Our environmental laboratories still clean up water samples by hand, one analyst to a batch, before they are analysed.
We need a benchtop automated solid phase extraction system that runs a whole batch unattended.

1. Eight samples at once, each through its own cartridge, all by the same method. Flow of 0.5 to 100 mL/min in each channel, at up to 5.5 bar for dirty samples.
2. Samples come in 1 L glass bottles, 104 mm in diameter and 203 mm high, with GL45 necks. The last of each sample must be drawn.
3. It takes standard 6 mL cartridges (bore 12.7 mm, flange 20 mm, Luer outlet), and also 3 mL (8.9 mm) and 1 mL (5.6 mm).
4. Six solvents in any order. Their bottles, up to 10 kg when full, stand on the instrument. Cartridges are dried with house nitrogen at 1.7 bar.
5. Two fractions from each sample, in 15 mL (17 x 120 mm) and 50 mL (29 x 115 mm) conical tubes, 0.6 kg in all, loaded from the front. Solvent waste and sample waste leave separately.
6. A blocked cartridge in any channel must stop the run before 7 bar.
7. With its sample bottles and lines it fits a bench 900 mm wide and 750 mm deep, under a shelf 900 mm above the bench.
8. One person carries it without bottles: 20 kg at most.
9. It draws 36 W at most, from a 24 V adapter with a 5.5 x 2.1 mm plug.
10. Rooms are at 5 to 40 °C. Organic solvents and dilute acids will drip on it. A 1 L spill inside must stay inside.
11. Metering parts that wear are changed from the front, without taking the cabinet apart.
12. We need 150 a year. The maker is a small sheet-metal and machining shop. No part may need its own mould, and assembly is by hand tools.

The designer's answer:

**Moving eight samples at 5.5 bar**

1. *Syringes meter the liquid.* A peristaltic pump's soft tube would have to resist both the solvents and 5.5 bar, and its flow drifts as it wears. Glass barrels with PTFE-tipped plungers resist both, and their bore sets the flow.

2. *Each syringe holds 10 mL.* A bore of 14.6 mm has 167 mm², so 60 mm of stroke gives 10 mL, and 10 mm/s gives 100 mL/min. A 25 mL syringe of equal stroke would save refills, but eight of them need 8 x 417 mm² x 0.55 MPa = 1,830 N. The small ones need 737 N, or about 860 N with an estimated 120 N of seal friction.

3. *One crosshead drives all eight.* The method is shared, so the motion can be. Eight separate 42 mm motors in a row take 336 mm, and the cabinet has 307 mm between its cheeks. One NEMA 23 motor gives 0.82 N m running; through a 2:1 belt and a plain screw of 4 mm lead, at 44%, that would be 0.82 x 2 x 2π / 0.004 x 0.44 = 1,130 N. Above 5 mm/s it would fall to 600 N, which leaves (600 − 120) / 1,339 mm² = 0.36 MPa, about 3.6 bar. A ball screw, at about 90%, can give 600 x 0.9 / 0.44 = 1,230 N there. I rate the drive at 1,000 N, and the controller sets the motor's current for this at every speed. Without power, pressure can drive the crosshead back.

4. *The force closes in the head plate.* The syringes hang under this 18 mm plate, and the screw hangs in it from two angular-contact bearings. The cheeks therefore carry no plunger force. The screw's thinnest neck, 6.5 mm, sees 860 / 33 = 26 MPa plus the lock nuts' preload; their torque and the neck's fatigue are to be worked out. A floating bearing steadies the foot. Four syringes stand on each side of the screw, in line with two 10 mm guide shafts, so equal pressures don't tilt the crosshead.

5. *Every syringe has a pressure sensor.* If one channel blocks, the drive could put 1,000 N on one plunger: 1,000 / 167 = 6 MPa, or 60 bar. Motor current can't show that safely. The pump stops at 6 bar in any channel.

**Sending liquid eight ways at once**

6. *One rotary valve serves all channels.* Each channel must reach solvent, sample and cartridge. That is 24 solenoid valves, or 576 mm of row at 24 mm each. A grooved PTFE rotor under a 25-port stator does it within 86 mm, in steps of 11.25°, with a fourth state for drying.

7. *Springs seal it.* Two disc springs press with 1,550 N. Even if 5.5 bar reached the whole 42 mm land, it would lift with only 1,385 mm² x 0.55 MPa = 762 N. A needle bearing between stiff rings carries the thrust.

8. *Torque.* Friction of 0.2, taken safely at a radius of 16.5 mm where the land's mean is about 14, needs 1,550 N x 16.5 mm x 0.2 = 5.1 N m, or 5.2 with the needle bearing's own drag. A 27:1 geared NEMA 17 gives 0.32 x 27 x 0.81 = 7 N m. Face friction holds the position.

9. *A second valve selects the source:* six solvents, air or nitrogen. It repeats the first valve's housing, springs, bearing, coupling and motor.

**Cartridges in, fractions out**

10. *The cartridges stand still and the tray moves.* Moving the outlets would drag eight pressurised lines; moving the tray drags two drain hoses. Cartridges plug into Luer nozzles in a 12.7 mm PP shelf, at a pitch of 35 mm. A stepped PTFE adapter closes each one, and a spring clip holds it against 12.7² x π/4 x 0.55 = 70 N.

11. *The tray has four working stations and one for loading.* The stations are two waste troughs and two tube rows. For loading, both rows stand in front of the shelf. The tube mouths of the front row pass 7 mm under the nozzles.

12. *The tray drive is small.* Tray and load weigh about 1.8 kg, so friction at 0.2 would be 3.5 N on evenly loaded blocks. The blocks travel with the tray and its weight always overhangs the front pair, which makes it about 7 N; the hoses add a little. A NEMA 17 on a 20-tooth pulley is rated at 25 N, with 40 N peak. Two 8 mm rods sag under 0.1 mm.

13. *One rod guides and the other only carries.* At 40 °C the acetal rod bars outgrow the aluminium carriage by about 87e-6 x 210 x 20 = 0.4 mm between the rods. The left blocks float 1 mm each way.

**Ten kilograms on top, solvent everywhere**

14. *Bottles.* The roof recess of 300 x 273 mm takes six 84 mm solvent bottles, on a mat over a 1.5 mm stainless sheet. Sample bottles stand beside the cabinet in two free racks, four to a rack. Hung on the cabinet, each full rack would load a 1.21 mm panel with 6 kg of bottles. The racks lean 14°, so the dip tubes reach the lowest corner.

15. *Cabinet.* Four 12.7 mm aluminium posts join an HDPE base and roof. Cheeks and panels are 5052 sheet, which weighs a third of steel. Steel sleeves take the roof screws' preload past the plastic. On each side a 12.7 mm square bar, 35 mm off the panel, joins the front and rear posts as a handle.

16. *Spills.* Six drains lead through the base into a welded stainless pan. The base's top is flat, so a fast spill could reach its edges before the drains take it; long slots inside the edges drop it into the base's pockets. Notches under the webs join these, so that none fills alone. Together they hold about 84,300 mm² x 18.5 mm = 1.56 L below the pan's rim.

17. *Leads and hoses.* The controller lies above the chamber's ceiling, out of its splashes. The motors' leads pass grommets in the splash wall and run down near the cheeks; no lead moves with an axis. The rear drain hose lies in an S that takes up the tray's travel.

**Making 150 a year without moulds**

- Sheet parts: laser-cut, then folded where needed, with standard radii and open corners. Only the pan's corners are welded.
- Base, roof, shelf and tray: routed from plate or block, with corners of 7 mm radius in the main pockets.
- Pump plates, crosshead, head blocks, lanterns, slide blocks and handles: milled, with aligned bores in one set-up where possible.
- Nozzles, adapters, housings, rings, handle spacers, rotors and stators: turned; valve faces are then lapped.
- Roof mat and screen gasket: cut from sheet.
- Bought: motors, ball screw, shafts, bearings, belts, syringes, fittings, sensors, screen, flowmeter, gas valve and fasteners.

**Assembly and service**

1. Pan, base and posts.
2. Tray drive and rods, cheeks, carriage and tray.
3. Pump, built aside and slid in from behind.
4. Valve deck with both valves.
5. Splash wall, ceiling with boards, shelf, hatch and cartridges.
6. Tubes and leads, then a leak test.
7. Side panels, roof, front, rear and handles.
8. Racks and bottles.

For service, the hatch comes off with four screws. The plungers' lock screws face it, and each barrel unscrews by hand.

**Check against the brief**

- Unattended batch: every step is driven; the control program is still to be written.
- Eight channels, 0.5 to 100 mL/min: met during each stroke, by drive speed (0.05 to 10 mm/s). A refill after every 10 mL at least halves the average at full speed; smoothness at the low end is to be tested. The buyer must say whether that average will do.
- 5.5 bar: the drive holds it up to 100 mL/min, with 1,000 N against 860 N needed; the push-fit seals are to be tested.
- Sample bottles: they fit the racks; drawing the last of the sample is to be tested.
- Cartridges: 6 and 3 mL met, with plugs of 12.86 and 9 mm; at 70 N the clip sees 70 x 13.5 / (19 x 0.76² / 6) = 517 MPa, and full-hard 301, which it must be, yields at about 965. The 1 mL size fits, but the clip for the others doesn't reach its flange, to hold it against 14 N. Eight clips of the same steel, 7 mm taller, with slots of 15 mm above and 8 mm below, must therefore come in the box; they aren't in the model yet. They sit in the adapter's groove for the 3 mL clip; their hold is to be tested.
- Six solvents: met, with six ports, six lines and room for six bottles; the set drawn has five, so two lines share one. All syringes fill through one tube, so they fill at a quarter of full speed; whether volatile solvents boil under that suction has to be worked out.
- 10 kg on top: met. The recess floor is 4 mm HDPE over a 177 mm span; alone, as a simple strip, it would sag about 3 mm, and it would creep. The 1.5 mm sheet under the mat carries the bottles, and is stainless, as acid can collect there: 200,000 x 1.5³ / (1,000 x 4³) makes it over 10 times as stiff, so it sags 0.3 mm, for 1 kg.
- Nitrogen drying: the path is provided; flow through the fine passages is to be tested.
- Fractions: met, with holes of 17.5 and 30 mm for the two tubes. The wastes leave separately, but the rear hose falls only 18 mm, so its flow is to be tested.
- Stop before 7 bar: set at 6 bar, but missed at full flow. Liquid is stiff: 0.46 mm³ raises a full syringe by 1 bar, in 0.3 ms, or about 1 ms with the tubes' give, and the motor can't stop so soon. Each channel needs a relief valve, still undrawn; overshoot at high flow is to be tested.
- Bench: met. Racks span 794 of 900 mm, depth with hoses is about 640 of 750 mm, and solvent lines reach about 770 of 900 mm.
- Mass: about 16.4 kg estimated against 20 kg, so met; to be weighed. The handles run the cabinet's whole depth, above the line holders, so the hands can take it where it hangs level.
- 24 V, 36 W: to be tested. The estimate with all four motors on is 1.5 A, which leaves no reserve, so the controller must switch the valve motors off while the pump runs.
- 5 to 40 °C: the slide's 1 mm float covers the 0.4 mm across. At 5 °C the HDPE base shrinks about 140e-6 x 248 x 15 = 0.5 mm more than the rods, which fill their seats, so they must be 1 mm shorter; the rest is to be tested.
- Solvents and acids: to be tested. The liquid path is mainly glass, PTFE, PPS and stainless steel, but its fittings are acetal, which strong acids attack, so PEEK must replace it. The ball screw and its nut are bearing steel: acid from a leaking syringe can rust them, and solvent can wash out their grease; they need a drip guard.
- 1 L spill: to be tested. The joined pockets hold 1.56 L, so the volume suffices; whether the slots take all of a fast spill is still to be shown.
- Front service: to be tested. With the cartridges out, the syringes come through the hatch, but the outer barrels stand level with the opening's edges and must be moved inward first.
- 150 a year without moulds: met for moulds, as made parts are cut, folded or machined. Assembly also takes a hand press; the shop's hours per set are still to be reckoned.

The valves are a weak spot. The rotor lags its motor by an estimated 3°, so the controller must add a calibrated correction at each reversal. The glass-filled stator may also wear the PTFE rotor; its life is to be tested.

design.py (build123d, millimetres) builds the pieces and their assembly, and ends with product, the parts list, where each made piece names the folder of its shop programs. Its other words: bodies: what moves as one, the first standing still; joins: how the copies of a body hold; joints: a tree, each at 0 in the pose drawn; stops: copies that meet at the end of a range; couples: gears, screws, belts and cables; cables: drawn only; order: each copy with the way it comes from, and how far; show: about six seconds of the product at work; beside: lies by the product; carries: the load of its use; yearly: how many are made in a year; spec: the ratings, loads, sizes and flows of such a product; drives: what moves each axis; tools: tool points with their payload; unit: two parts of one bought reducer or screw. Part 1 of 4:

FILE: design.py
"""Eight-channel solid phase extraction system: cabinet, syringe bank, two rotary valves, fraction tray and bottle racks."""

import math

from build123d import *


# ---- Stock ----
PAN_T, PANEL_T, FRAME_T, BRACKET_T, STIFF_T = 0.46, 1.21, 1.52, 1.9, 2.28
WASHER_T = 0.8
LOCK_WASHERS, LOCK_WASHER_T = {3: (3.2, 5.5), 4: (4.3, 7)}, 0.5  # ribbed conical washers, pressed flat under the screws that clamp one thin sheet
LIMITER_D, LIMITER_HEAD_D, LIMITER_HEAD_T = 6.5, 7.8, 1  # headed steel sleeves take the screws' preload past the plastic
PITCH = {3: 0.5, 4: 0.7, 5: 0.8, 6.35: 0.907, 8: 1.0}  # 6.35 is 1/4-28 UNF, 8 is M8 x 1
CLEAR = {3: 3.4, 4: 4.5, 5: 5.5}
CLINCH_HOLE, STANDOFF_D = {3: 4.2, 4: 5.4}, 7.1
DOWEL_D, DOWEL_L, DOWEL_SEAT, DOWEL_SLIP = 3, 10, 6, 3.1  # ISO 2338 m6, pressed into a reamed seat
FLANGE, FLANGE_HOLE = 18, 11  # inner flanges, from the outer face
TUBE_D, TUBE_HOLE = 3.2, 4  # 1/8 inch PTFE tube
PORT_D, PORT_DEPTH, PORT_THREAD, PASSAGE_D = 6.35, 10, 8.3, 1.6  # 1/4-28 flat-bottom port
FITTING_L, SHORT_FITTING_L = 20, 17
PLASTIC_GRIP, BUSH_GRIP = 0.09, 0.05  # interference of a push fit in plastic, and of a bronze bush

# ---- Cabinet ----
WIDTH, DEPTH, HEIGHT = 340, 315, 450
FOOT_H, BASE_Z, ROOF_Z = 10, 36, 432
FEET = [(x, y) for x in (-140, 140) for y in (13, 300)]
BASE_W, BASE_FRONT, BASE_NOSE_R = 346, -38, 10
BASE_T = BASE_Z - FOOT_H - PAN_T
BASE_SKIN, POCKET_R = 4, 7
MOTOR_WELL, MOTOR_WELL_DEPTH = ((-24, 54), (204, 258)), 10  # the tray motor stands in it; its right end is open to the pan
BASE_POCKETS = [(x, y) for x in ((-166, -18), (-6, 166)) for y in ((-26, 5), (22, 106), (118, 196), (270, 297))] + [(x, MOTOR_WELL[1]) for x in ((-166, -30), (36, 166))]
WEEP_DRAIN, BASE_DRAIN_D = (135, 284), 8
BASE_DRAINS = [(side * x, y) for side in (-1, 1) for x, y in ((70, 80), (70, 160), WEEP_DRAIN)]
BASE_SLOTS = [((-163, 163), (-14, -4)), ((-152, 152), (290, 296))] + [(xs, ys) for xs in ((-152, -146), (146, 152)) for ys in ((26, 102), (122, 192), (208, 254))]  # inside the edges, they drop a fast spill into the pockets
BASE_NOTCHES, BASE_NOTCH_H = [((x - 5, x + 5), (0, 275)) for x in (-90, 90)] + [((-20, -4), (y - 5, y + 5)) for y in (64, 157)], 5  # under the webs, they join the pockets
PAN_H, PAN_GAP, PAN_R, PAN_WELD = 19, 1, 0.8, 0.5
FRAME_R, FRAME_LAP = 3, 21
OPENING_W, OPENING_Z, OPENING_R = 307, 366, 14
POST, POST_INSET = 12.7, 5
PANEL_X = WIDTH / 2 - FRAME_T  # outer face of a side panel
POST_X = PANEL_X - PANEL_T - POST / 2
CHEEK_X = POST_X - POST / 2 - PANEL_T  # inner face of a cheek
POST_YS = (POST_INSET + POST / 2, DEPTH - POST_INSET - POST / 2)
POSTS = [(side * POST_X, y) for side in (-1, 1) for y in POST_YS]
POST_SCREW_ZS = (114, 234, 354)
CHEEK_SCREW_ZS = (80, *POST_SCREW_ZS[1:])  # the lowest heads lie under the tray's way
CHEEK_WINDOWS = [((188, 288), (52, 222)), ((188, 288), (262, 414)), ((160, 178), (52, 146))]
ROOF_T, ROOF_EDGE_R = HEIGHT - ROOF_Z, 3
ROOF_PLAN = ((-WIDTH / 2, WIDTH / 2), (0, DEPTH), 5)
RECESS_W, RECESS_YS, RECESS_DEPTH, MAT_T, ROOF_SHEET_T = 300, (19, 292), 14, 1.5, 1.5
MAT_Z = HEIGHT - RECESS_DEPTH + ROOF_SHEET_T + MAT_T
PLUG_D, PLUG_H, ROOF_SCREW_SINK = 8, 4, 8
WALL_Y, WALL_BOTTOM = 135, 142  # it ends 4 over the tray, and keeps fingers from the pump
WALL_SCREW_ZS = (190, 285, 400)
HATCH_W, HATCH_ZS, HATCH_LAPS, HATCH_ROW_Z = 222, (226, 342), (11, 7), 258  # the way to the syringes
HATCH_SCREWS, HATCH_KNOBS = [(x, z) for x in (-116, 116) for z in (HATCH_ROW_Z, 335)], [(x, HATCH_ROW_Z) for x in (-80, 80)]
SIGHT_HOLES = [(-32, HATCH_ROW_Z), (0, 238), (32, HATCH_ROW_Z)]
KNOB_D, KNOB_H = 10, 10
GROMMET_HOLE, GROMMET_BORE, TUBE_GROMMET_HOLE = 16, 13, 6
WALL_GROMMET_X, WALL_GROMMET_Z, PRESSURE_GROMMET = 135, 419, (66, 402)
LEAD_GROMMETS = [(side * x, z) for x, z in ((WALL_GROMMET_X, WALL_GROMMET_Z), PRESSURE_GROMMET) for side in (-1, 1)]
CEILING_Z, CEILING_YS, CEILING_SCREW_YS = 367, (3, WALL_Y - 1), (30, 110)
CEILING_GROMMET = (122, 62)
UNION_YS, UNION_Z, UNION_L, UNION_FLANGE = (46, 68, 90, 112), 267, 23, 3
HOLDER_YS, HOLDER_Z, HOLDER_D, HOLDER_L = (45, 88, 131, 174), 314, 12, 46
HANDLE_Z, HANDLE_GAP, HANDLE_SINK, HANDLE_SPACER_D = 400, 35, 5.5, 12
STRIP_W, STRIP_END = 26, 13
SWITCH_AT, JACK_AT = (-125, 400), (-125, 368)
SOLVENT_HOLES, GAS_HOLE, WASTE_OUTLET = [(-65 + 10 * k, 400) for k in range(6)], (0, 259), (110, 84)
VENT_XS, VENT_ZS, VENT_L, VENT_W = [20 + 12 * k for k in range(9)], (190, 345), 50, 4

# ---- Screen ----
BEZEL_W, BEZEL_BOTTOM, BEZEL_T, BEZEL_R = 157, 347, 9, 10
LIP_DEPTH, LIP_T = 15, 9
WINDOW_W, WINDOW_H, SCREEN_Z = 118, 72, 401
WINDOW_R = 1.7
SCREEN_W, SCREEN_H, SCREEN_T, SCREEN_R = 124, 77, 6, 3.5
SCREEN_BOX_W, SCREEN_BOX_H, SCREEN_BOX_T = 84, 46, 14
GASKET_T, GASKET_GAP = 1.5, 1  # foam behind the screen, squeezed by a third
BEZEL_SCREWS = [(x, z) for x in (-70, 70) for z in (378, 422)]
NOTCH, NOTCH_DEPTH = ((-BEZEL_W / 2 - 1.5, BEZEL_W / 2 + 1.5), (-10, LIP_DEPTH + 1), 3.5), LIP_T + 0.3  # in the roof, for the lip
USB_X, USB_W, USB_H, STYLUS_X, STYLUS_D, LIP_Y = -48, 16, 7, 52, 5, 7.5
USB_SLOT = ((USB_X - 6, USB_X + 6), (-10, LIP_Y + 5), 3.5)  # in the roof, open to the front, so that the lead slides in with the bezel

# ---- Cartridges ----
CHANNELS, CHANNEL_PITCH = 8, 35
CHANNEL_XS = [CHANNEL_PITCH * (k - (CHANNELS - 1) / 2) for k in range(CHANNELS)]
SHELF_Z, SHELF_T, SHELF_YS, SHELF_EDGE_R = 221, 12.7, (4, 107), 3
CARTRIDGE_Y, SPARE_Y, SPARE_D = 78, 40, 5
BAR_SCREW_XS, BAR_SCREW_SINK = (CHANNEL_XS[1], CHANNEL_XS[-2]), 4.7
SPARE_XS = [x for x in CHANNEL_XS if x not in BAR_SCREW_XS]
SHELF_SCREW_YS = (25, 90)
BAR_W, BAR_YS, BAR_H = 304, (5, 50), 18
LUER_D, LUER_TAPER, LUER_DEPTH, LUER_PROUD = 4.3, 0.06, 8.5, 1.5  # 6% Luer taper
NOZZLE_L, NOZZLE_BORE, NOZZLE_RELIEF, NOZZLE_NECK, NOZZLE_COLLAR, NOZZLE_TIP = 46, 2, 2, 6.6, 12, 7
CARTRIDGE_D, CARTRIDGE_BORE, CARTRIDGE_L, FRIT_T, BED_H = 14.8, 12.7, 66, 1.5, 22
RIM_D, RIM_T = 20, 1.2  # the cartridge's flange
CARTRIDGE_Z = SHELF_Z + LUER_PROUD
ADAPTER_Z = CARTRIDGE_Z + CARTRIDGE_L
ADAPTER_D, ADAPTER_H, ADAPTER_HEAD, ADAPTER_NECK_D, ADAPTER_SCREW_Z = 26, 22, 11, 17, 16.5
ADAPTER_STEPS = [(CARTRIDGE_BORE + 0.16, 8), (9, 15), (5.7, 21)]  # diameter and depth for 6, 3 and 1 mL cartridges
FORK_T, FORK_R, FORK_W, FORK_TIP, FORK_SLOTS = 0.76, 3.1, 22, 7, (11.2, 15)  # the cartridge clip
FORK_Z, FORK_GROOVE_W, FORK_PLAY = 9.5, 1.5, 0.2
FORK_SLIT, FORK_PINCH, FORK_THROAT = 3, 0.6, 0.4  # slit to its back, it springs over the groove's root and pinches it with about 12 N
# Floor, root and width of the adapter's grooves: for the clip on a 6 mL cartridge, for the clip turned over on a 3 mL one, and between the two sealing rings
ADAPTER_GROOVES = [(FORK_Z, FORK_SLOTS[0] + FORK_PINCH, FORK_GROOVE_W), (FORK_Z - ADAPTER_STEPS[0][1], FORK_SLOTS[1] + FORK_PINCH, FORK_GROOVE_W), (-5, 12.2, 2)]
TUBE_SEAL_D, TUBE_LEAD_IN, TUBE_PINCH = 3, 12, 0.3  # the tube is drawn through a bore that seals on it, below the set screw
CARTRIDGE_LINE_XS, CARTRIDGE_LINE_Z = (-116, -90, -42, -13, 13, 42, 90, 116), 357
COIL_D, COIL_PITCH = 44, 6  # one loose turn in each cartridge line gives it 140 of slack
SAMPLE_LINE_XS, SAMPLE_LINE_Y, SAMPLE_LINE_Z = (110, 100, 80, 70), 118, 177  # they go down behind the shelf and back under the crosshead
WALL_LINES = [(x, CARTRIDGE_LINE_Z) for x in CARTRIDGE_LINE_XS] + [(side * x, SAMPLE_LINE_Z) for side in (-1, 1) for x in SAMPLE_LINE_XS]

# ---- Fraction tray ----
TRAY_W, TRAY_YS, TRAY_Z, TRAY_H, PLATE_T = 302, (-25, 138), 88, 47, 3
VIAL_Y, VIAL_HOLE, BIG_TUBE_Y, BIG_TUBE_HOLE = -2, 17.5, 36, 30  # for conical centrifuge tubes of 15 mL (17 x 120) and 50 mL (29 x 115)
VIAL_D, VIAL_L, VIAL_CONE_D, VIAL_CONE_H, VIAL_TIP_D, VIAL_WALL = 16.8, 120, 15.6, 22, 4, 0.9
VIAL_SEAT, BIG_TUBE_SEAT = 13, 21  # the cones sit in the carriage, so that both kinds end 7 under the nozzles
WELL_W, WELL_YS, WELL_FLOOR = 277, (-13, 52), 7
TROUGH_W, TROUGH_YS, TROUGH_FLOOR = 292, ((56, 90), (95, 127)), 10
WASTE_YS, WASTE_SLOT, FINGER_Y, FINGER_D = (CARTRIDGE_Y, 110), 11, 74, 28
DRAIN_D, FRONT_DRAIN_X, REAR_DRAIN_X = 7, 144.5, -120
BARB_THREAD, OUTLET_THREAD = 11, 8
DRAIN_Z = TROUGH_FLOOR + DRAIN_D / 2 + 0.5
RACK_PINS, RACK_PIN_D, RACK_PIN_L = [(x, y) for y in (-3, 49) for x in (-145, 145)], 4, 14
SOLVENT_WASTE, SAMPLE_WASTE, SECOND_FRACTION, FIRST_FRACTION = [CARTRIDGE_Y - y for y in (*WASTE_YS[::-1], BIG_TUBE_Y, VIAL_Y)]  # the tray's stations
LOADING, OVERTRAVEL = -48, 2  # for loading, both rows of tubes stand in front of the shelf
TRAY_RANGE = [LOADING - OVERTRAVEL, FIRST_FRACTION + OVERTRAVEL]
ROD_X, ROD_Z, ROD_D, ROD_SEAT = 105, 52, 8, 8
ROD_BAR_YS, ROD_BAR_T, ROD_BAR_H, ROD_BAR_SCREW_X = (16, 264), 12, 8, 70
LUG_W, LUG_H = 16, 24  # the rods' lugs stand between the tubes' tips
ROD_Y = ROD_BAR_YS[0] + ROD_BAR_T / 2 - ROD_SEAT
ROD_L = ROD_BAR_YS[1] - ROD_BAR_YS[0] - ROD_BAR_T + 2 * ROD_SEAT
BUMPER_T = 4
BLOCK_YS, BLOCK_W, BLOCK_L, BLOCK_BOTTOM, BLOCK_SCREW_X = (86, 162), 28, 20, 43, 9
BLOCKS = [(side * ROD_X, y) for y in BLOCK_YS for side in (-1, 1)]
FLOATING_BLOCKS, BUSH_BLOCKS = BLOCKS[::2], BLOCKS[1::2]  # the right rod guides the carriage, and the left one only carries it
BLOCK_FLOAT, BLOCK_PLAY = 1, 0.1  # of the left rod in its slots: each way across, and in height
BLOCK_SCREWS = [(x + side * BLOCK_SCREW_X, y) for x, y in BLOCKS for side in (-1, 1)]
TRAY_LIFT, TRAY_SCREW_SINK, TRAY_SCREW_SEAT = 25, 4.5, 7.5  # the tray is screwed to four standoffs of the carriage
TRAY_POSTS = [(side * ROD_X, y) for y in (15, 132.5) for side in (-1, 1)]
CARRIAGE_Z, CARRIAGE_W, CARRIAGE_YS, CARRIAGE_FLANGE = TRAY_Z - TRAY_LIFT, 282, (-13, 174), 12
CARRIAGE_TOP = CARRIAGE_Z + BRACKET_T
FLAG_YS, FLAG_BOTTOM = (156, 168), 41
TRAY_SENSOR_AT = ((CARRIAGE_W - BRACKET_T) / 2, 112)
BELT_W, BELT_Z, IDLER_Y, TRAY_MOTOR_Y = 6, 52, 36, 231
TRAY_PULLEY_D, TRAY_BELT_T = 12.2, 0.8  # 20 teeth of 2 mm: 40 mm a turn
CLAMP_Y, CLAMP_W, CLAMP_L, CLAMP_SCREW_X, JAW_T = 112, 26, 20, 8.5, 5.5
CLAMP_SCREWS = [(side * CLAMP_SCREW_X, CLAMP_Y) for side in (-1, 1)]
STRAND_Z = BELT_Z + TRAY_PULLEY_D / 2  # underside of the belt's upper strand
MOTOR_BRACKET_X, IDLER_BRACKET_X, BRACKET_SCREW_X = 10, 6, -12
MOTOR_BRACKET_SCREWS = [(BRACKET_SCREW_X, TRAY_MOTOR_Y + y) for y in (-16, 16)]
IDLER_BRACKET_SCREWS = [(BRACKET_SCREW_X, IDLER_Y + y) for y in (-5, 7)]
NEMA17, NEMA17_BOLTS, NEMA17_PILOT, TRAY_MOTOR_L = 42, 31, 22, 34
SENSOR_HOLES = 19

# ---- Syringe bank ----
PUMP_Y, STROKE, LEAD = 168, 60, 4
SYRINGE_XS = [-102, -78, -54, -30, 30, 54, 78, 102]
SYRINGE_D, SYRINGE_BORE, SYRINGE_L = 18, 14.6, 111  # 10 mL in 60 mm
PLUNGER_L, PLUNGER_SOCKET = 109, 8
PUMP_PLATE_Z, PUMP_PLATE_T, BEAM_W, END_SCREW_Y = 170, 9.53, 24, 6
HEAD_Z, HEAD_T, HEAD_BOSS_D = 392, 18, 46
HEAD_TOP = HEAD_Z + HEAD_T
HEAD_BLOCK_X, HEAD_BLOCK_L, HEAD_BLOCK_W, HEAD_BLOCK_H, SIDE_PORT_Z = 66, 92, 26, 22, 15
HEAD_BLOCK_Z = HEAD_Z - HEAD_BLOCK_H
HEAD_BLOCK_PORTS = [x - HEAD_BLOCK_X for x in SYRINGE_XS[4:]]
HEAD_BLOCK_SCREW_X = 24
HEAD_BLOCK_SCREW_XS = [side * HEAD_BLOCK_X + way * HEAD_BLOCK_SCREW_X for side in (-1, 1) for way in (-1, 1)]
CROSSHEAD_Z, CROSSHEAD_T, CROSSHEAD_L, CROSSHEAD_W, CROSSHEAD_BOSS_D = 228, 16, 275, 22, 40
FIN_X, FIN_T = 148, 2
GUIDE_X, GUIDE_D, GUIDE_SEAT, GUIDE_BUSH_D, GUIDE_BUSH_L, COLLAR_H = 126, 10, 3, 14, 25, 9
GUIDE_L = HEAD_Z - PUMP_PLATE_Z + 2 * GUIDE_SEAT
PUMP_SENSOR_Z = CROSSHEAD_Z + STROKE / 2 - 1
SCREW_D, JOURNAL_D, BEARING_D, BEARING_W, BEARING_RELIEF = 12, 8, 22, 7, 18
FOOT_FLOAT, LOCK_NUT_T = 1, 4  # the foot bearing slides in its seat
THRUST_SEAT = 13.4  # less than the narrowest pair of bearings, 13.5, so that the cap always clamps their outer rings
RELIEF_D, RELIEF_W = 6.5, 1.5  # the lock nuts' thread runs out inside the upper bearing
TRANSDUCER_D, TRANSDUCER_L, TRANSDUCER_LEAD = 13, 20, 17
NUT_D, NUT_L, NUT_FLANGE_T, NUT_SCREW_X = 24, 40, 10, 16
CAP_D, CAP_T, CAP_SCREW_R = 40, 4, 16
CAP_SCREW_ANGLES = (90, 210, 330)
NEMA23, NEMA23_BOLTS, NEMA23_PILOT, PUMP_MOTOR_L, PUMP_MOTOR_OFFSET = 56.4, 47.14, 38.1, 56, 56.2
PUMP_PILOT_HOLE = NEMA23_PILOT + 1.1  # the motor slides 0.5 each way on its M4 screws, to tension the belt
PUMP_BELT_Z, MOTOR_PULLEY_D, SCREW_PULLEY_D, PUMP_BELT_T = 147.5, 18.3, 37.4, 0.8  # 20 and 40 teeth of 3 mm
PULLEY_SCREW_Z = 8

# ---- Rotary valves ----
VALVE_X, VALVE_Y, DECK_Z, DECK_YS, DECK_SCREW_YS = 70, 252, 250, (203, 299), (222, 282)
VALVES = [(VALVE_X, VALVE_Y), (-VALVE_X, VALVE_Y)]  # distribution valve, solvent selector
VALVE_D, VALVE_BORE, VALVE_BOLT_R, SPIGOT_D = 74, 54, 32, 52
STATOR_SCREW_ANGLES, STATOR_DOWEL, HOUSING_DOWEL = (45, 135, 225, 315), (0, VALVE_BOLT_R), (VALVE_BOLT_R - 1, 6.5)
LANTERN_D, LANTERN_H, LANTERN_FLOOR, LANTERN_POST_W, LANTERN_BOLT_R, LANTERN_SCREW_ANGLES = 86, 38, 5, 22, 38, (45, 225)
GEARBOX_D, GEARBOX_L, GEARBOX_BOLT_R, GEARBOX_SHAFT_D, GEARBOX_SHAFT_L, VALVE_MOTOR_L = 42, 45, 14, 8, 23, 40
KEY_W, KEY_L, KEY_TOP, KEYWAY_TOP = 3, 12, 5.2, 5.4  # DIN 6885 key in the gearbox's shaft
KEYWAY_W = KEY_W + 0.08  # a free fit, so that every coupling slides on; it gives 1 degree of play
GEARBOX_BOLT_ANGLES = (45, 135, 225, 315)
DISC_Z, DISC_D, DISC_T, NOTCH_W, VALVE_SENSOR_Y = 21, 48, 1.5, 9, 30
COUPLING_Z, COUPLING_D, COUPLING_H, COUPLING_SCREW_Z = 9, 32, 25.5, 5.5
HOME_MARK, SENSOR_POST_H = ((-NOTCH_W / 2, NOTCH_W / 2), (COUPLING_D / 2 + 0.8, DISC_D / 2 + 4), 2.5), DISC_Z + 14
HOUSING_Z, HOUSING_H, HOUSING_FLOOR, HOUSING_SCREW_SINK = DECK_Z + LANTERN_H, 42, 5, 23
WEEP_Z = HOUSING_FLOOR + 1.8  # what seeps from the face drips off the rings' rims, wide of the bearing, and leaves here by a tube to the pan
SPRING_H, NEEDLE_H, RING_D, RING_T, ROTOR_T, STEM_D = 1.65, 4, 53, 7, 10, 25
TANG_W, TANG_L, TANG_Y = 14, 10, 1  # off centre, so that a rotor goes in one way only
SPRING_Z = HOUSING_Z + HOUSING_FLOOR + SPRING_H  # the two springs meet here, bore to bore; their rims bear on the floor and on the lower ring
NEEDLE_Z = SPRING_Z + SPRING_H + RING_T
FACE_Z = NEEDLE_Z + NEEDLE_H + RING_T + ROTOR_T
STEM_L = FACE_Z - ROTOR_T - (DECK_Z + COUPLING_Z + COUPLING_H + 0.5)
# Two disc springs, each 2.85 high when free, press with 1550 N: 1.3 MPa on the distribution rotor's land, and 1.0 at least round its ports, against 0.55 in the liquid.
DISTRIBUTION_LAND_R, SELECTOR_LAND_R, LAND_H = 21, 17, 0.5
STATOR_SPIGOT, STATOR_H = HOUSING_Z + HOUSING_H - FACE_Z, 23
SELECTOR_R, INNER_R, OUTER_R = 14, 15.5, 18.5  # on the faces: the selector's ports; the syringe and cartridge ports; the sample ports
SPLAY, FINE_PASSAGE_D = 4, 1.2  # the distribution stator's passages lean by so much, to make room for the fittings
GROUP_STEP = 360 / CHANNELS
SIDE_STEP = GROUP_STEP / 4  # from a syringe port on to its sample port, and back to its cartridge port; it leaves lands of 1.8, or 6.8 degrees, in every state
GROUP_ANGLES = [GROUP_STEP * (k + 0.5) for k in range(CHANNELS)]
TO_CARTRIDGE, TO_SAMPLE, TO_SOLVENT, TO_DRYING = 0, SIDE_STEP, -SIDE_STEP, -2 * SIDE_STEP  # the distribution valve's states
SOLVENT_PORTS, GAS_PORT = (3, 2, 4, 1, 5, 0), 7  # of the selector; port 6 stays open to the air
GROOVE_W, FINE_GROOVE_W, GROOVE_DEPTH = 1.587, 1.191, 1.6
GAS_VALVE_W, GAS_VALVE_SCREW_X = 24, 7
CLIP_W, CLIP_L, CLIP_H = 16, 19, 10

# ---- Boards ----
BOARD_T, BOARD_W, BOARD_L, BOARD_Y, BOARD_STANDOFF = 1.6, 200, 80, 80, 10
BOARD_Z = CEILING_Z + BOARD_STANDOFF
BOARD_HOLES = [(x, y) for x in (-95, 0, 95) for y in (-35, 35)]
SOCKETS = {"supply": (-82, 31), "selector motor": (-56, 31), "tray motor": (-22, 31), "pump motor": (22, 31), "distribution motor": (56, 31),
           "selector home": (-80, -32), "gas valve": (-62, -32), "screen": (-18, -32), "tray home": (30, -32), "pump home": (47, -32), "distribution home": (64, -32), "light": (81, -32),
           **{f"pressure {k + 1}": (48 + 12 * (k % 4), (-10, -1)[k // 4]) for k in range(CHANNELS)}}
LIGHT_W, LIGHT_L, LIGHT_Y, LIGHT_STANDOFF, LIGHT_SOCKET_X = 260, 18, 24, 6, 122
LIGHT_Z = CEILING_Z + PANEL_T - LIGHT_STANDOFF
LIGHT_HOLE_XS = (-105, 0, 105)

# ---- Flowmeter, racks and bottles ----
METER_X, METER_Y, METER_Z, METER_W, METER_T, METER_H, KNOB_Z = 162, 330, 438, 28, 22, 110, 25
METER_SCREW_X, METER_PORT_ZS, GAS_HOSE_D = 7, (14, 96), 6
METER_BRACKET_SCREWS = [(150, 420), (150, 385)]
RACK_PLACES = [(-297, 164), (287, 174)]  # they stand free on the bench
RACK_W, RACK_L, RACK_LIP, RACK_TILT = 102, 492, 13, 14
RACK_T, RACK_R = PANEL_T, 1.5
RACK_BEND = RACK_R + RACK_T
RACK_LIFT = RACK_BEND * (1 - math.sin(math.radians(RACK_TILT)) - math.cos(math.radians(RACK_TILT)))
RACK_LEG = (RACK_LIFT + (RACK_W - RACK_T) * math.sin(math.radians(RACK_TILT))) / math.cos(math.radians(RACK_TILT))
PEG_X, PEG_YS, PEG_D, PEG_H, PEG_THREAD = 14, (232, 118), 9, 28, 11
SAMPLE_D, SAMPLE_H, SAMPLE_YS = 104, 203, (-177, -59, 59, 177)
FILTER_Z, FILTER_L, FILTER_SOCKET = SAMPLE_H + 2, 30, 8
NECK_D, GL45_PITCH, CAP_H, CAP_TOP = 45, 4, 27, 3  # GL45
SMALL_BOTTLE, LARGE_BOTTLE, OPEN_BOTTLE = (84, 171), (99, 222), (84, 203)
SMALL_BOTTLES, LARGE_BOTTLES, OPEN_BOTTLE_AT = [(-62, 82), (-75, 174)], [(53, 84), (76, 190)], (-8, 244)

UP, DOWN, RIGHT, LEFT, BACK, FRONT = (0, 0, 1), (0, 0, -1), (1, 0, 0), (-1, 0, 0), (0, 1, 0), (0, -1, 0)
SIDES = (-1, 1)
STANDING, HANGING = (Align.CENTER, Align.CENTER, Align.MIN), (Align.CENTER, Align.CENTER, Align.MAX)


# ---- Features that many pieces share ----
def spot(point, out=UP, along=None):
    """A place whose z axis points along out."""
    return Location(Plane(point, x_dir=along or (BACK if out[0] else RIGHT), z_dir=out))


def polar(r, angle, centre=(0, 0)):
    return centre[0] + r * math.cos(math.radians(angle)), centre[1] + r * math.sin(math.radians(angle))


def square(size):
    return [(x * size / 2, y * size / 2) for x in SIDES for y in SIDES]


def block(xs, ys, zs, mode=Mode.ADD):
    with Locations((sum(xs) / 2, sum(ys) / 2, sum(zs) / 2)):
        Box(xs[1] - xs[0], ys[1] - ys[0], zs[1] - zs[0], mode=mode)


def about(size):
    return -size / 2, size / 2


def rounded(xs, ys, r, plane=Plane.XY):
    with BuildSketch(plane) as outline:
        with Locations((sum(xs) / 2, sum(ys) / 2)):
            RectangleRounded(xs[1] - xs[0], ys[1] - ys[0], r)
    return outline.sketch


def half_section(points):
    """A closed outline of (radius, z), to revolve about z."""
    with BuildSketch(Plane.XZ) as outline:
        Polygon(*points, align=None)
    return outline.sketch


def boss(point, out, d, length):
    with Locations(spot(point, out)):
        Cylinder(d / 2, length, align=STANDING)


def holes(points, out, d, depth, tip=False, lead=0.0):
    """Holes in a face that looks along out; tip leaves the drill's point, lead is a chamfer at the mouth."""
    with Locations(*[spot(p, out) for p in points]):
        Cylinder(d / 2, depth, align=HANGING, mode=Mode.SUBTRACT)
        if lead:
            Cone(d / 2, d / 2 + lead, lead, align=HANGING, mode=Mode.SUBTRACT)
        if tip:
            with Locations((0, 0, -depth)):
                Cone(0, d / 2, 0.3 * d, align=HANGING, mode=Mode.SUBTRACT)


def tapped(points, out, d, depth):
    """Blind threads, drilled two pitches deeper."""
    holes(points, out, round(d - PITCH[d], 1), depth + 2 * PITCH[d], tip=True)
    holes(points, out, d, depth)


def dowel_seat(point):
    """A blind reamed hole from above, drilled a little deeper."""
    holes([point], UP, DOWEL_D - 0.3, DOWEL_SEAT + 1, tip=True)
    holes([point], UP, DOWEL_D, DOWEL_SEAT)


def ports(points, out):
    holes(points, out, 5.5, PORT_DEPTH)
    holes(points, out, PORT_D, PORT_THREAD)


def bent(plane, corners, t, r):
    """The section of a bent sheet, from the corners of its middle line."""
    with BuildSketch(plane) as section:
        with BuildLine():
            FilletPolyline(*corners, radius=r + t / 2)
        trace(line_width=t)
    return section.sketch


def bend_across_x(corners, ys, t, r):
    """A bent sheet with corners (x, z), between two y."""
    extrude(bent(Plane.XZ.offset(-ys[0]), corners, t, r), amount=ys[1] - ys[0], dir=BACK)


def bend_across_y(corners, xs, t, r):
    """A bent sheet with corners (y, z), between two x."""
    extrude(bent(Plane.YZ.offset(xs[0]), corners, t, r), amount=xs[1] - xs[0], dir=RIGHT)


def channel(width, t, leg):
    """Corners of a U whose web lies on 0; a negative leg points the other way from the web's other face."""
    half, web = (width - t) / 2, math.copysign(t / 2, leg)
    return [(-half, leg), (-half, web), (half, web), (half, leg)]


def shallow_pan(width, ys, t, r, leg):
    """A sheet with four flanges and open corners."""
    inset, middle = r + t, sum(ys) / 2
    bend_across_x(channel(width, t, leg), (ys[0] + inset + t, ys[1] - inset - t), t, r)
    bend_across_y([(y + middle, z) for y, z in channel(ys[1] - ys[0], t, leg)], about(width - 2 * inset - 2 * t), t, r)


# ---- Cabinet ----
def make_drip_pan():
    """Its four corners are laser-welded shut and dressed, so that it holds a spill."""
    with BuildPart() as pan:
        for margin, floor, r, mode in ((PAN_GAP + PAN_T, 0, PAN_R + PAN_T, Mode.ADD), (PAN_GAP, PAN_T, PAN_R, Mode.SUBTRACT)):
            with BuildPart(mode=mode) as shell:
                block(about(BASE_W + 2 * margin), (BASE_FRONT - margin, DEPTH + margin), (floor, PAN_H))
                fillet(shell.faces().sort_by(Axis.Z)[0].edges(), r)
        with BuildSketch() as plan:
            add(offset(pan.faces().sort_by(Axis.Z)[0], PAN_R + PAN_T, kind=Kind.INTERSECTION, mode=Mode.PRIVATE))
            chamfer(plan.vertices(), PAN_WELD)
        extrude(amount=PAN_H, dir=UP, mode=Mode.INTERSECT)
        holes([(x, y, PAN_T) for x, y in POSTS], UP, CLEAR[4], PAN_T)
    return pan.part


def make_base():
    with BuildPart() as base:
        block(about(BASE_W), (BASE_FRONT, DEPTH), (-BASE_T, 0))
        fillet(base.edges().filter_by(Axis.X).group_by(Axis.Z)[-1].sort_by(Axis.Y)[0], BASE_NOSE_R)
        for xs, ys in BASE_POCKETS:
            extrude(rounded(xs, ys, POCKET_R, Plane.XY.offset(-BASE_T)), amount=BASE_T - BASE_SKIN, mode=Mode.SUBTRACT)
        extrude(rounded(*MOTOR_WELL, POCKET_R), amount=-MOTOR_WELL_DEPTH, mode=Mode.SUBTRACT)
        for xs, ys in BASE_SLOTS:
            extrude(rounded(xs, ys, 2.5), amount=-BASE_SKIN - 1, mode=Mode.SUBTRACT)
        for xs, ys in BASE_NOTCHES:
            block(xs, ys, (-BASE_T, BASE_NOTCH_H - BASE_T), Mode.SUBTRACT)
        holes([(x, y, 0) for x, y in POSTS], UP, CLEAR[4], BASE_T)
        holes([(x, y, 0) for x, y in BASE_DRAINS], UP, BASE_DRAIN_D, BASE_SKIN)
        bar_screws = [(side * ROD_BAR_SCREW_X, y) for side in SIDES for y in ROD_BAR_YS]
        tapped([(x, y, 0) for x, y in bar_screws + IDLER_BRACKET_SCREWS] + [(x, y, -MOTOR_WELL_DEPTH) for x, y in MOTOR_BRACKET_SCREWS], UP, 4, 10)
        tapped([(TRAY_SENSOR_AT[0] + x, TRAY_SENSOR_AT[1], 0) for x in about(SENSOR_HOLES)], UP, 3, 9)
    return base.part


def make_post():
    with BuildPart() as post:
        block(about(POST), about(POST), (0, ROOF_Z - BASE_Z))
        holes([(POST / 2, 0, z - BASE_Z) for z in (CHEEK_SCREW_ZS[0], *POST_SCREW_ZS, BASE_Z + ROOF_Z - CHEEK_SCREW_ZS[0])], RIGHT, 3, POST)  # alike from both ends, so that it stands either way up
        tapped([(0, 0, 0)], DOWN, 4, 12)
        tapped([(0, 0, ROOF_Z - BASE_Z)], UP, 4, 12)
        holes([(POST / 2, 0, z) for z in (HANDLE_Z - BASE_Z, ROOF_Z - HANDLE_Z)], RIGHT, 5, POST)
    return post.part


POST_HOLES = [(y, z) for y in POST_YS for z in POST_SCREW_ZS]
HANDLE_HOLES = [(y, HANDLE_Z) for y in POST_YS]
CHEEK_HOLES = [(y, z) for y in POST_YS for z in CHEEK_SCREW_ZS]
WALL_HOLES = [(WALL_Y + FLANGE_HOLE, z) for z in WALL_SCREW_ZS]
CEILING_HOLES = [(y, CEILING_Z + FLANGE_HOLE) for y in CEILING_SCREW_YS]
DECK_HOLES = [(y, DECK_Z - FLANGE_HOLE) for y in DECK_SCREW_YS]
SHELF_HOLES = [(y, SHELF_Z - SHELF_T / 2) for y in SHELF_SCREW_YS]
PUMP_HOLES = [(PUMP_Y + side * END_SCREW_Y, z) for side in SIDES for z in (PUMP_PLATE_Z - PUMP_PLATE_T / 2, HEAD_Z + HEAD_T / 2)]
PUMP_SENSOR_HOLES = [(PUMP_Y + y, PUMP_SENSOR_Z) for y in about(SENSOR_HOLES)]
UNION_HOLES = [(y, UNION_Z) for y in UNION_YS]


def make_cheek():
    with BuildPart() as cheek:
        block(about(PANEL_T), (2, DEPTH - 2), (BASE_Z, ROOF_Z))
        for ys, zs in CHEEK_WINDOWS:
            extrude(rounded(ys, zs, 8, Plane.YZ), amount=PANEL_T, both=True, mode=Mode.SUBTRACT)
        for d, places in ((CLEAR[3], CHEEK_HOLES + WALL_HOLES + CEILING_HOLES + DECK_HOLES), (CLEAR[4], SHELF_HOLES + PUMP_HOLES), (CLINCH_HOLE[3], PUMP_SENSOR_HOLES), (10.2, UNION_HOLES)):
            holes([(PANEL_T / 2, y, z) for y, z in places], RIGHT, d, PANEL_T)
    return cheek.part


def make_side_panel():
    with BuildPart() as panel:
        extrude(rounded((POST_INSET, DEPTH - POST_INSET), (BASE_Z, ROOF_Z), 1, Plane.YZ), amount=PANEL_T / 2, both=True)
        for d, places in ((CLEAR[3], POST_HOLES), (CLEAR[5], HANDLE_HOLES), (12, UNION_HOLES), (CLEAR[4], [(y, HOLDER_Z) for y in HOLDER_YS])):
            holes([(PANEL_T / 2, y, z) for y, z in places], RIGHT, d, PANEL_T)
    return panel.part


def wrapped_panel(way):
    """A panel across the cabinet whose flanges lap over the side panels, toward way along y."""
    extrude(bent(Plane.XY.offset(BASE_Z), channel(WIDTH, FRAME_T, way * FRAME_LAP), FRAME_T, FRAME_R), amount=ROOF_Z - BASE_Z, dir=UP)
    holes([(WIDTH / 2, way * POST_YS[0], z) for z in POST_SCREW_ZS], RIGHT, CLEAR[3], WIDTH)
    holes([(WIDTH / 2, way * POST_YS[0], HANDLE_Z)], RIGHT, CLEAR[5], WIDTH)


def make_front_frame():
    with BuildPart() as frame:
        wrapped_panel(1)
        extrude(rounded(about(OPENING_W), (0, OPENING_Z), OPENING_R, Plane.XZ), amount=-FRAME_T, mode=Mode.SUBTRACT)
        extrude(rounded(about(SCREEN_BOX_W + 2), [SCREEN_Z + z for z in about(SCREEN_BOX_H + 2)], 2, Plane.XZ), amount=-FRAME_T, mode=Mode.SUBTRACT)
        holes([(x, 0, z) for x, z in BEZEL_SCREWS], FRONT, CLEAR[3], FRAME_T)
    return frame.part


def make_rear_panel():
    with BuildPart() as panel:
        wrapped_panel(-1)
        with BuildSketch(Plane.XZ):
            with Locations(*[(x, z) for x in VENT_XS for z in VENT_ZS]):
                SlotOverall(VENT_L, VENT_W, rotation=90)
            with Locations(SWITCH_AT):
                Rectangle(19.2, 12.9)
        extrude(amount=FRAME_T, mode=Mode.SUBTRACT)
        for d, places in ((TUBE_GROMMET_HOLE, SOLVENT_HOLES + [GAS_HOLE]), (8.2, [JACK_AT]), (CLINCH_HOLE[3], METER_BRACKET_SCREWS), (10.2, [WASTE_OUTLET])):
            holes([(x, 0, z) for x, z in places], BACK, d, FRAME_T)
    return panel.part


def make_roof():
    with BuildPart() as roof:
        extrude(rounded(*ROOF_PLAN), amount=ROOF_T)
        fillet(roof.faces().sort_by(Axis.Z)[-1].edges(), ROOF_EDGE_R)
        extrude(rounded(about(RECESS_W), RECESS_YS, POCKET_R, Plane.XY.offset(ROOF_T)), amount=-RECESS_DEPTH, mode=Mode.SUBTRACT)
        extrude(rounded(*NOTCH, Plane.XY.offset(ROOF_T)), amount=-NOTCH_DEPTH, mode=Mode.SUBTRACT)
        extrude(rounded(*USB_SLOT), amount=ROOF_T, mode=Mode.SUBTRACT)
        holes([(STYLUS_X, LIP_Y, ROOF_T)], UP, 6, ROOF_T)
        holes([(x, y, ROOF_T) for x, y in POSTS], UP, LIMITER_D, ROOF_T)
        holes([(x, y, ROOF_T) for x, y in POSTS], UP, PLUG_D, ROOF_SCREW_SINK + LIMITER_HEAD_T)
    return roof.part


def make_roof_mat():
    with BuildPart() as mat:
        extrude(rounded(about(RECESS_W - 1), (RECESS_YS[0] + 0.5, RECESS_YS[1] - 0.5), POCKET_R), amount=MAT_T)
    return mat.part


def make_roof_sheet():
    """Carries the bottles, under the mat; the roof's own floor would sag and creep."""
    with BuildPart() as sheet:
        extrude(rounded(about(RECESS_W - 1), (RECESS_YS[0] + 0.5, RECESS_YS[1] - 0.5), POCKET_R), amount=ROOF_SHEET_T)
    return sheet.part


def make_splash_wall():
    with BuildPart() as wall:
        extrude(bent(Plane.XY.offset(WALL_BOTTOM), channel(2 * CHEEK_X, PANEL_T, FLANGE), PANEL_T, 1.5), amount=ROOF_Z - WALL_BOTTOM, dir=UP)
        holes([(CHEEK_X, FLANGE_HOLE, z) for z in WALL_SCREW_ZS], RIGHT, CLINCH_HOLE[3], 2 * CHEEK_X)
        extrude(rounded(about(HATCH_W), HATCH_ZS, 5, Plane.XZ), amount=-PANEL_T, mode=Mode.SUBTRACT)
        for d, places in ((TUBE_GROMMET_HOLE, WALL_LINES), (CLINCH_HOLE[3], HATCH_SCREWS), (GROMMET_HOLE, LEAD_GROMMETS)):
            holes([(x, 0, z) for x, z in places], FRONT, d, PANEL_T)
    return wall.part


def make_hatch():
    """Behind it the plungers' lock screws face forward, and each syringe unscrews by hand."""
    with BuildPart() as hatch:
        extrude(rounded(about(HATCH_W + 2 * HATCH_LAPS[0]), (HATCH_ZS[0] - HATCH_LAPS[1], HATCH_ZS[1] + HATCH_LAPS[1]), 3, Plane.XZ), amount=PANEL_T)
        for d, places in ((7, SIGHT_HOLES), (CLEAR[3], HATCH_SCREWS + HATCH_KNOBS)):
            holes([(x, 0, z) for x, z in places], BACK, d, PANEL_T)
    return hatch.part


def make_ceiling():
    with BuildPart() as ceiling:
        bend_across_x(channel(2 * CHEEK_X, PANEL_T, FLANGE), CEILING_YS, PANEL_T, 1.5)
        holes([(CHEEK_X, y, FLANGE_HOLE) for y in CEILING_SCREW_YS], RIGHT, CLINCH_HOLE[3], 2 * CHEEK_X)
        holes([(x, BOARD_Y + y, 0) for x, y in BOARD_HOLES] + [(x, LIGHT_Y, 0) for x in LIGHT_HOLE_XS], DOWN, CLINCH_HOLE[3], PANEL_T)
        holes([(*CEILING_GROMMET, 0)], DOWN, GROMMET_HOLE, PANEL_T)
    return ceiling.part


def make_bezel():
    with BuildPart() as bezel:
        block(about(BEZEL_W), (-BEZEL_T, 0), (BEZEL_BOTTOM, HEIGHT))
        fillet(bezel.edges().filter_by(Axis.Y).group_by(Axis.Z)[0], BEZEL_R)
        block(about(BEZEL_W), (0, LIP_DEPTH), (HEIGHT - LIP_T, HEIGHT))
        extrude(rounded(about(SCREEN_W + 0.6), [SCREEN_Z + z for z in about(SCREEN_H + 0.6)], SCREEN_R, Plane.XZ), amount=SCREEN_T + GASKET_GAP, mode=Mode.SUBTRACT)
        extrude(rounded(about(WINDOW_W), [SCREEN_Z + z for z in about(WINDOW_H)], WINDOW_R, Plane.XZ), amount=BEZEL_T, mode=Mode.SUBTRACT)
        tapped([(x, 0, z) for x, z in BEZEL_SCREWS], BACK, 3, 5.5)
        with BuildSketch(Plane.XY.offset(HEIGHT)):
            with Locations((USB_X, LIP_Y)):
                SlotOverall(USB_W, USB_H)
        extrude(amount=-LIP_T, mode=Mode.SUBTRACT)
        holes([(STYLUS_X, LIP_Y, HEIGHT)], UP, STYLUS_D + 0.3, LIP_T)
    return bezel.part


def make_screen_gasket():
    with BuildPart() as gasket:
        extrude(rounded(about(SCREEN_W - 1), about(SCREEN_H - 1), SCREEN_R), amount=GASKET_T)
        extrude(rounded(about(SCREEN_W - 13), about(SCREEN_H - 13), SCREEN_R), amount=GASKET_T, mode=Mode.SUBTRACT)
    return gasket.part


def make_holder_strip():
    """Backs the side panel, so that a knock on a line holder doesn't dent it."""
    with BuildPart() as strip:
        extrude(rounded((HOLDER_YS[0] - STRIP_END, HOLDER_YS[-1] + STRIP_END), about(STRIP_W), 4, Plane.YZ), amount=STIFF_T / 2, both=True)
        holes([(STIFF_T / 2, y, 0) for y in HOLDER_YS], RIGHT, CLEAR[4], STIFF_T)
    return strip.part


def make_handle():
    """A bar of the posts' stock, screwed to the front and rear posts through two spacers."""
    ends = [(x, 0, POST) for x in about(POST_YS[1] - POST_YS[0])]
    with BuildPart() as handle:
        block(about(DEPTH - 2 * POST_INSET), about(POST), (0, POST))
        fillet(handle.edges(), 2)
        holes(ends, UP, CLEAR[5], POST)
        holes(ends, UP, 9, HANDLE_SINK)
    return handle.part


def make_line_holder():
    """A peg on the flank, with an eye in which an idle sample line is parked."""
    r = HOLDER_D / 2
    with BuildPart() as holder:
        revolve(half_section([(0, 0), (r, 0), (r, HOLDER_L - 1), (r - 1, HOLDER_L), (0, HOLDER_L)]), Axis.Z)
        tapped([(0, 0, 0)], DOWN, 4, PEG_THREAD)
        holes([(r, 0, HOLDER_L - 8)], RIGHT, TUBE_HOLE, HOLDER_D)
    return holder.part


def make_flowmeter_bracket():
    t, (x, low) = STIFF_T, METER_BRACKET_SCREWS[1]
    with BuildPart() as bracket:
        bend_across_y([(t / 2, low - 10 - METER_Z), (t / 2, -t / 2), (METER_Y - DEPTH + METER_T / 2, -t / 2)], (x - 25 - METER_X, METER_W / 2), t, 2.5)
        holes([(x - METER_X, 0, z - METER_Z) for x, z in METER_BRACKET_SCREWS], FRONT, CLEAR[3], t)
        holes([(side * METER_SCREW_X, METER_Y - DEPTH, 0) for side in SIDES], UP, CLEAR[3], t)
    return bracket.part


def make_side_rack():
    """A trough that leans its bottles, so that each dip tube reaches the last of its sample."""
    t = RACK_T
    with BuildPart() as rack:
        block((RACK_BEND, RACK_W - RACK_BEND), about(RACK_L), (0, t))
        fillet(rack.edges().filter_by(Axis.Z).group_by(Axis.X)[-1], 20)
        fillet(rack.edges().filter_by(Axis.Z).group_by(Axis.X)[0], 5)
        bend_across_x([(t / 2, RACK_LIP), (t / 2, t / 2), (RACK_W / 2, t / 2)], about(RACK_L - 14), t, RACK_R)
        bend_across_x([(RACK_W / 2, t / 2), (RACK_W - t / 2, t / 2), (RACK_W - t / 2, -RACK_LEG)], about(RACK_L - 44), t, RACK_R)
        holes([(PEG_X, side * y, t) for side in SIDES for y in PEG_YS], UP, CLEAR[4], t)  # alike from both ends, so that it serves left and right
    return rack.part


def make_rack_peg():
    r = PEG_D / 2
    with BuildPart() as peg:
        revolve(half_section([(0, 0), (r, 0), (r, PEG_H - 1.5), (r - 1.5, PEG_H), (0, PEG_H)]), Axis.Z)
        tapped([(0, 0, 0)], DOWN, 4, PEG_THREAD)
    return peg.part


# ---- Cartridge shelf ----
def make_shelf():
    with BuildPart() as shelf:
        block(about(2 * CHEEK_X), SHELF_YS, (-SHELF_T, 0))
        fillet(shelf.edges().filter_by(Axis.X).group_by(Axis.Z)[-1].sort_by(Axis.Y)[0], SHELF_EDGE_R)
        holes([(x, CARTRIDGE_Y, 0) for x in CHANNEL_XS], UP, 8, SHELF_T)
        holes([(x, SPARE_Y, 0) for x in SPARE_XS], UP, SPARE_D, SHELF_T)
        holes([(x, SPARE_Y, 0) for x in BAR_SCREW_XS], UP, LIMITER_D, SHELF_T)
        holes([(x, SPARE_Y, 0) for x in BAR_SCREW_XS], UP, 8.5, BAR_SCREW_SINK + LIMITER_HEAD_T)
        for side in SIDES:
            tapped([(side * CHEEK_X, y, -SHELF_T / 2) for y in SHELF_SCREW_YS], (side, 0, 0), 4, 12)
    return shelf.part


def make_shelf_bar():
    t = PANEL_T
    with BuildPart() as bar:
        bend_across_y([(BAR_YS[0] + t / 2, -BAR_H), (BAR_YS[0] + t / 2, -t / 2), (BAR_YS[1], -t / 2)], about(BAR_W), t, 1.5)
        chamfer(bar.edges().filter_by(Axis.Y).group_by(Axis.Z)[0], 9)
        holes([(x, SPARE_Y, 0) for x in SPARE_XS], UP, SPARE_D + 1, t)
        holes([(x, SPARE_Y, 0) for x in BAR_SCREW_XS], UP, CLINCH_HOLE[4], t)
    return bar.part


def make_nozzle():
    """An M8 x 1 body with a Luer socket above and a spout below."""
    under, bore = -SHELF_T - NOZZLE_COLLAR, NOZZLE_BORE / 2
    with BuildPart() as nozzle:
        revolve(half_section([(LUER_D / 2, 0), (3.4, 0), (4, -0.6), (4, NOZZLE_RELIEF - SHELF_T), (NOZZLE_NECK / 2, NOZZLE_RELIEF - SHELF_T), (NOZZLE_NECK / 2, -SHELF_T), (6, -SHELF_T), (6, under), (4.5, under),
                              (4.5, NOZZLE_TIP - NOZZLE_L), (2.5, NOZZLE_TIP - NOZZLE_L), (2.5, 1 - NOZZLE_L), (1.8, -NOZZLE_L), (bore, -NOZZLE_L), (bore, -LUER_DEPTH), ((LUER_D - LUER_TAPER * LUER_DEPTH) / 2, -LUER_DEPTH)]), Axis.Z)
    return nozzle.part


def make_cartridge_adapter():
    r, bore, neck = ADAPTER_D / 2, TUBE_SEAL_D / 2, ADAPTER_NECK_D / 2
    outline, top = [(bore, ADAPTER_H), (r - 1.5, ADAPTER_H), (r, ADAPTER_H - 1.5), (r, ADAPTER_H - ADAPTER_HEAD), (neck, ADAPTER_H - ADAPTER_HEAD), (neck, 0)], 0
    for d, depth in ADAPTER_STEPS:
        outline += [(d / 2, -top), (d / 2, 0.7 - depth), (d / 2 - 0.5, -depth)]
        top = depth
    with BuildPart() as adapter:
        revolve(half_section(outline + [(bore, -top)]), Axis.Z)
        for z, root, width in ADAPTER_GROOVES:
            revolve(half_section([(root / 2, z), (r, z), (r, z + width), (root / 2, z + width)]), Axis.Z, mode=Mode.SUBTRACT)
        holes([(0, 0, ADAPTER_H)], UP, TUBE_D, TUBE_LEAD_IN)
        holes([(0, -r, ADAPTER_SCREW_Z)], FRONT, 2.5, r)
        holes([(0, -r, ADAPTER_SCREW_Z)], FRONT, 3, r - 0.8)
    return adapter.part


def make_cartridge_clip():
    """A springy double fork, under the cartridge's flange and in the adapter's neck; it carries the 70 N with which 5.5 bar drives the adapter out."""
    t, back = FORK_T, RIM_D / 2 + FORK_R + FORK_T / 2
    levels = (FORK_Z + t / 2, -RIM_T - FORK_PLAY - t / 2)
    with BuildPart() as clip:
        bend_across_y([(-FORK_TIP, levels[0]), (back, levels[0]), (back, levels[1]), (-FORK_TIP, levels[1])], about(FORK_W), t, FORK_R)
        for z, slot in zip(levels, FORK_SLOTS):
            throat = (slot - FORK_THROAT) / 2
            with BuildSketch(Plane.XY.offset(z)):
                Circle(slot / 2)
                side = [(throat + 1.5, -FORK_TIP), (throat, 3.5 - FORK_TIP), (throat, 0)]
                Polygon(*side, *[(-x, y) for x, y in side[::-1]], align=None)
            extrude(amount=t, both=True, mode=Mode.SUBTRACT)
            block(about(FORK_SLIT), (0, back + t), (z - FORK_R - t / 2, z + FORK_R + t / 2), Mode.SUBTRACT)
    return clip.part


# ---- Fraction tray ----
def make_tray():
    top = Plane.XY.offset(TRAY_H)
    with BuildPart() as tray:
        extrude(rounded(about(TRAY_W), TRAY_YS, 2), amount=TRAY_H)
        extrude(rounded(about(WELL_W), WELL_YS, POCKET_R, top), amount=WELL_FLOOR - TRAY_H, mode=Mode.SUBTRACT)
        for ys in TROUGH_YS:
            extrude(rounded(about(TROUGH_W), ys, POCKET_R, top), amount=TROUGH_FLOOR - TRAY_H, mode=Mode.SUBTRACT)
        for y, d in ((VIAL_Y, VIAL_HOLE), (BIG_TUBE_Y, BIG_TUBE_HOLE)):
            holes([(x, y, WELL_FLOOR) for x in CHANNEL_XS], UP, d, WELL_FLOOR)
        holes([(x, y, TRAY_H) for x, y in RACK_PINS], UP, RACK_PIN_D - 0.1, RACK_PIN_L - PLATE_T, tip=True)
        holes([(x, y, 0) for x, y in TRAY_POSTS], DOWN, CLEAR[4], TRAY_H)
        holes([(x, y, TRAY_H) for x, y in TRAY_POSTS[2:]], UP, TRAY_SCREW_SEAT, TRAY_SCREW_SINK)
        holes([(FRONT_DRAIN_X, TRAY_YS[0], DRAIN_Z)], FRONT, DRAIN_D, 84, tip=True)
        holes([(FRONT_DRAIN_X, TRAY_YS[0], DRAIN_Z)], FRONT, 8, BARB_THREAD + 2)
        holes([(REAR_DRAIN_X, TRAY_YS[1], DRAIN_Z)], BACK, 8, TRAY_YS[1] - TROUGH_YS[1][1])
    return tray.part


def make_rack_plate():
    with BuildPart() as plate:
        extrude(rounded(about(TRAY_W), TRAY_YS, 2), amount=PLATE_T)
        with BuildSketch():
            for y in WASTE_YS:
                with Locations((0, y)):
                    SlotCenterToCenter(CHANNEL_XS[-1] - CHANNEL_XS[0], WASTE_SLOT)
            with Locations((CHANNEL_XS[0], FINGER_Y), (CHANNEL_XS[-1], FINGER_Y)):
                Circle(FINGER_D / 2)
        extrude(amount=PLATE_T, mode=Mode.SUBTRACT)
        holes([(x, VIAL_Y, PLATE_T) for x in CHANNEL_XS], UP, VIAL_HOLE, PLATE_T)
        holes([(x, BIG_TUBE_Y, PLATE_T) for x in CHANNEL_XS], UP, BIG_TUBE_HOLE, PLATE_T)
        holes([(x, y, PLATE_T) for x, y in RACK_PINS], UP, RACK_PIN_D + 0.3, PLATE_T)
    return plate.part

def make_carriage():
    with BuildPart() as carriage:
        bend_across_x(channel(CARRIAGE_W, BRACKET_T, -CARRIAGE_FLANGE), CARRIAGE_YS, BRACKET_T, 2)
        block((CARRIAGE_W / 2 - BRACKET_T, CARRIAGE_W / 2), FLAG_YS, (FLAG_BOTTOM - CARRIAGE_TOP, -CARRIAGE_FLANGE))
        for xs in ((-84, -22), (22, 84)):
            extrude(rounded(xs, (58, CLAMP_Y - CLAMP_L / 2), 10), amount=-BRACKET_T, mode=Mode.SUBTRACT)
        extrude(rounded((-84, 84), (CLAMP_Y + CLAMP_L / 2, CARRIAGE_YS[1] + 10), 10), amount=-BRACKET_T, mode=Mode.SUBTRACT)  # room for the motor
        for y, d in ((VIAL_Y, VIAL_SEAT), (BIG_TUBE_Y, BIG_TUBE_SEAT)):
            holes([(x, y, 0) for x in CHANNEL_XS], UP, d, BRACKET_T)
        holes([(x, y, 0) for x, y in TRAY_POSTS], UP, STANDOFF_D, BRACKET_T)
        holes([(x, y, 0) for x, y in BLOCK_SCREWS + CLAMP_SCREWS], UP, CLEAR[3], BRACKET_T)
    return carriage.part


def make_rod_bar():
    with BuildPart() as bar:
        with BuildSketch(Plane.XZ) as outline:
            Rectangle(TRAY_W, ROD_BAR_H, align=(Align.CENTER, Align.MIN))
            with Locations(*[(side * ROD_X, 0) for side in SIDES]):
                Rectangle(LUG_W, LUG_H, align=(Align.CENTER, Align.MIN))
            fillet([v for v in outline.vertices() if abs(v.Y - ROD_BAR_H) < 0.01 and abs(v.X) < ROD_X + LUG_W], 7)
        extrude(amount=ROD_BAR_T / 2, both=True)
        holes([(side * ROD_X, ROD_BAR_T / 2, ROD_Z - BASE_Z) for side in SIDES], BACK, ROD_D, ROD_SEAT, lead=0.5)
        holes([(side * ROD_BAR_SCREW_X, 0, ROD_BAR_H) for side in SIDES], UP, CLEAR[4], ROD_BAR_H)
    return bar.part


def hanger_blank():
    top = CARRIAGE_Z - ROD_Z
    block(about(BLOCK_W), about(BLOCK_L), (BLOCK_BOTTOM - ROD_Z, top))
    tapped([(side * BLOCK_SCREW_X, 0, top) for side in SIDES], UP, 3, 10)


def make_bush_block():
    with BuildPart() as hanger:
        hanger_blank()
        holes([(0, BLOCK_L / 2, 0)], BACK, ROD_D + 2, BLOCK_L, lead=0.5)
    return hanger.part


def make_floating_block():
    """Runs on its rod in a level slot, so that the carriage stays free when the plastic tray and rod bars grow or shrink."""
    with BuildPart() as hanger:
        hanger_blank()
        with BuildSketch(Plane.XZ):
            SlotOverall(ROD_D + BLOCK_PLAY + 2 * BLOCK_FLOAT, ROD_D + BLOCK_PLAY)
        extrude(amount=BLOCK_L / 2, both=True, mode=Mode.SUBTRACT)
        chamfer([edge for face in hanger.faces().filter_by(Plane.XZ) for edge in face.inner_wires().edges()], 0.5)
    return hanger.part


def make_belt_block():
    height = CARRIAGE_Z - STRAND_Z - TRAY_BELT_T
    with BuildPart() as spacer:
        block(about(CLAMP_W), about(CLAMP_L), (0, height))
        holes([(side * CLAMP_SCREW_X, 0, height) for side in SIDES], UP, CLEAR[3], height)
    return spacer.part


def make_belt_jaw():
    with BuildPart() as jaw:
        block(about(CLAMP_W), about(CLAMP_L), (-JAW_T, 0))
        holes([(side * CLAMP_SCREW_X, 0, 0) for side in SIDES], UP, 3, JAW_T)
    return jaw.part


def angle_bracket(face_x, ys, height):
    bend_across_x([(BRACKET_SCREW_X - 8, BRACKET_T / 2), (face_x + BRACKET_T / 2, BRACKET_T / 2), (face_x + BRACKET_T / 2, height)], ys, BRACKET_T, 2)


def make_motor_bracket():
    axis = BELT_Z - BASE_Z + MOTOR_WELL_DEPTH
    with BuildPart() as bracket:
        angle_bracket(MOTOR_BRACKET_X, about(46), axis + NEMA17 / 2)
        holes([(MOTOR_BRACKET_X, 0, axis)], LEFT, NEMA17_PILOT + 0.3, BRACKET_T)
        holes([(MOTOR_BRACKET_X, y, axis + z) for y, z in square(NEMA17_BOLTS)], LEFT, CLEAR[3], BRACKET_T)
        holes([(x, y - TRAY_MOTOR_Y, 0) for x, y in MOTOR_BRACKET_SCREWS], DOWN, CLEAR[4], BRACKET_T)
    return bracket.part
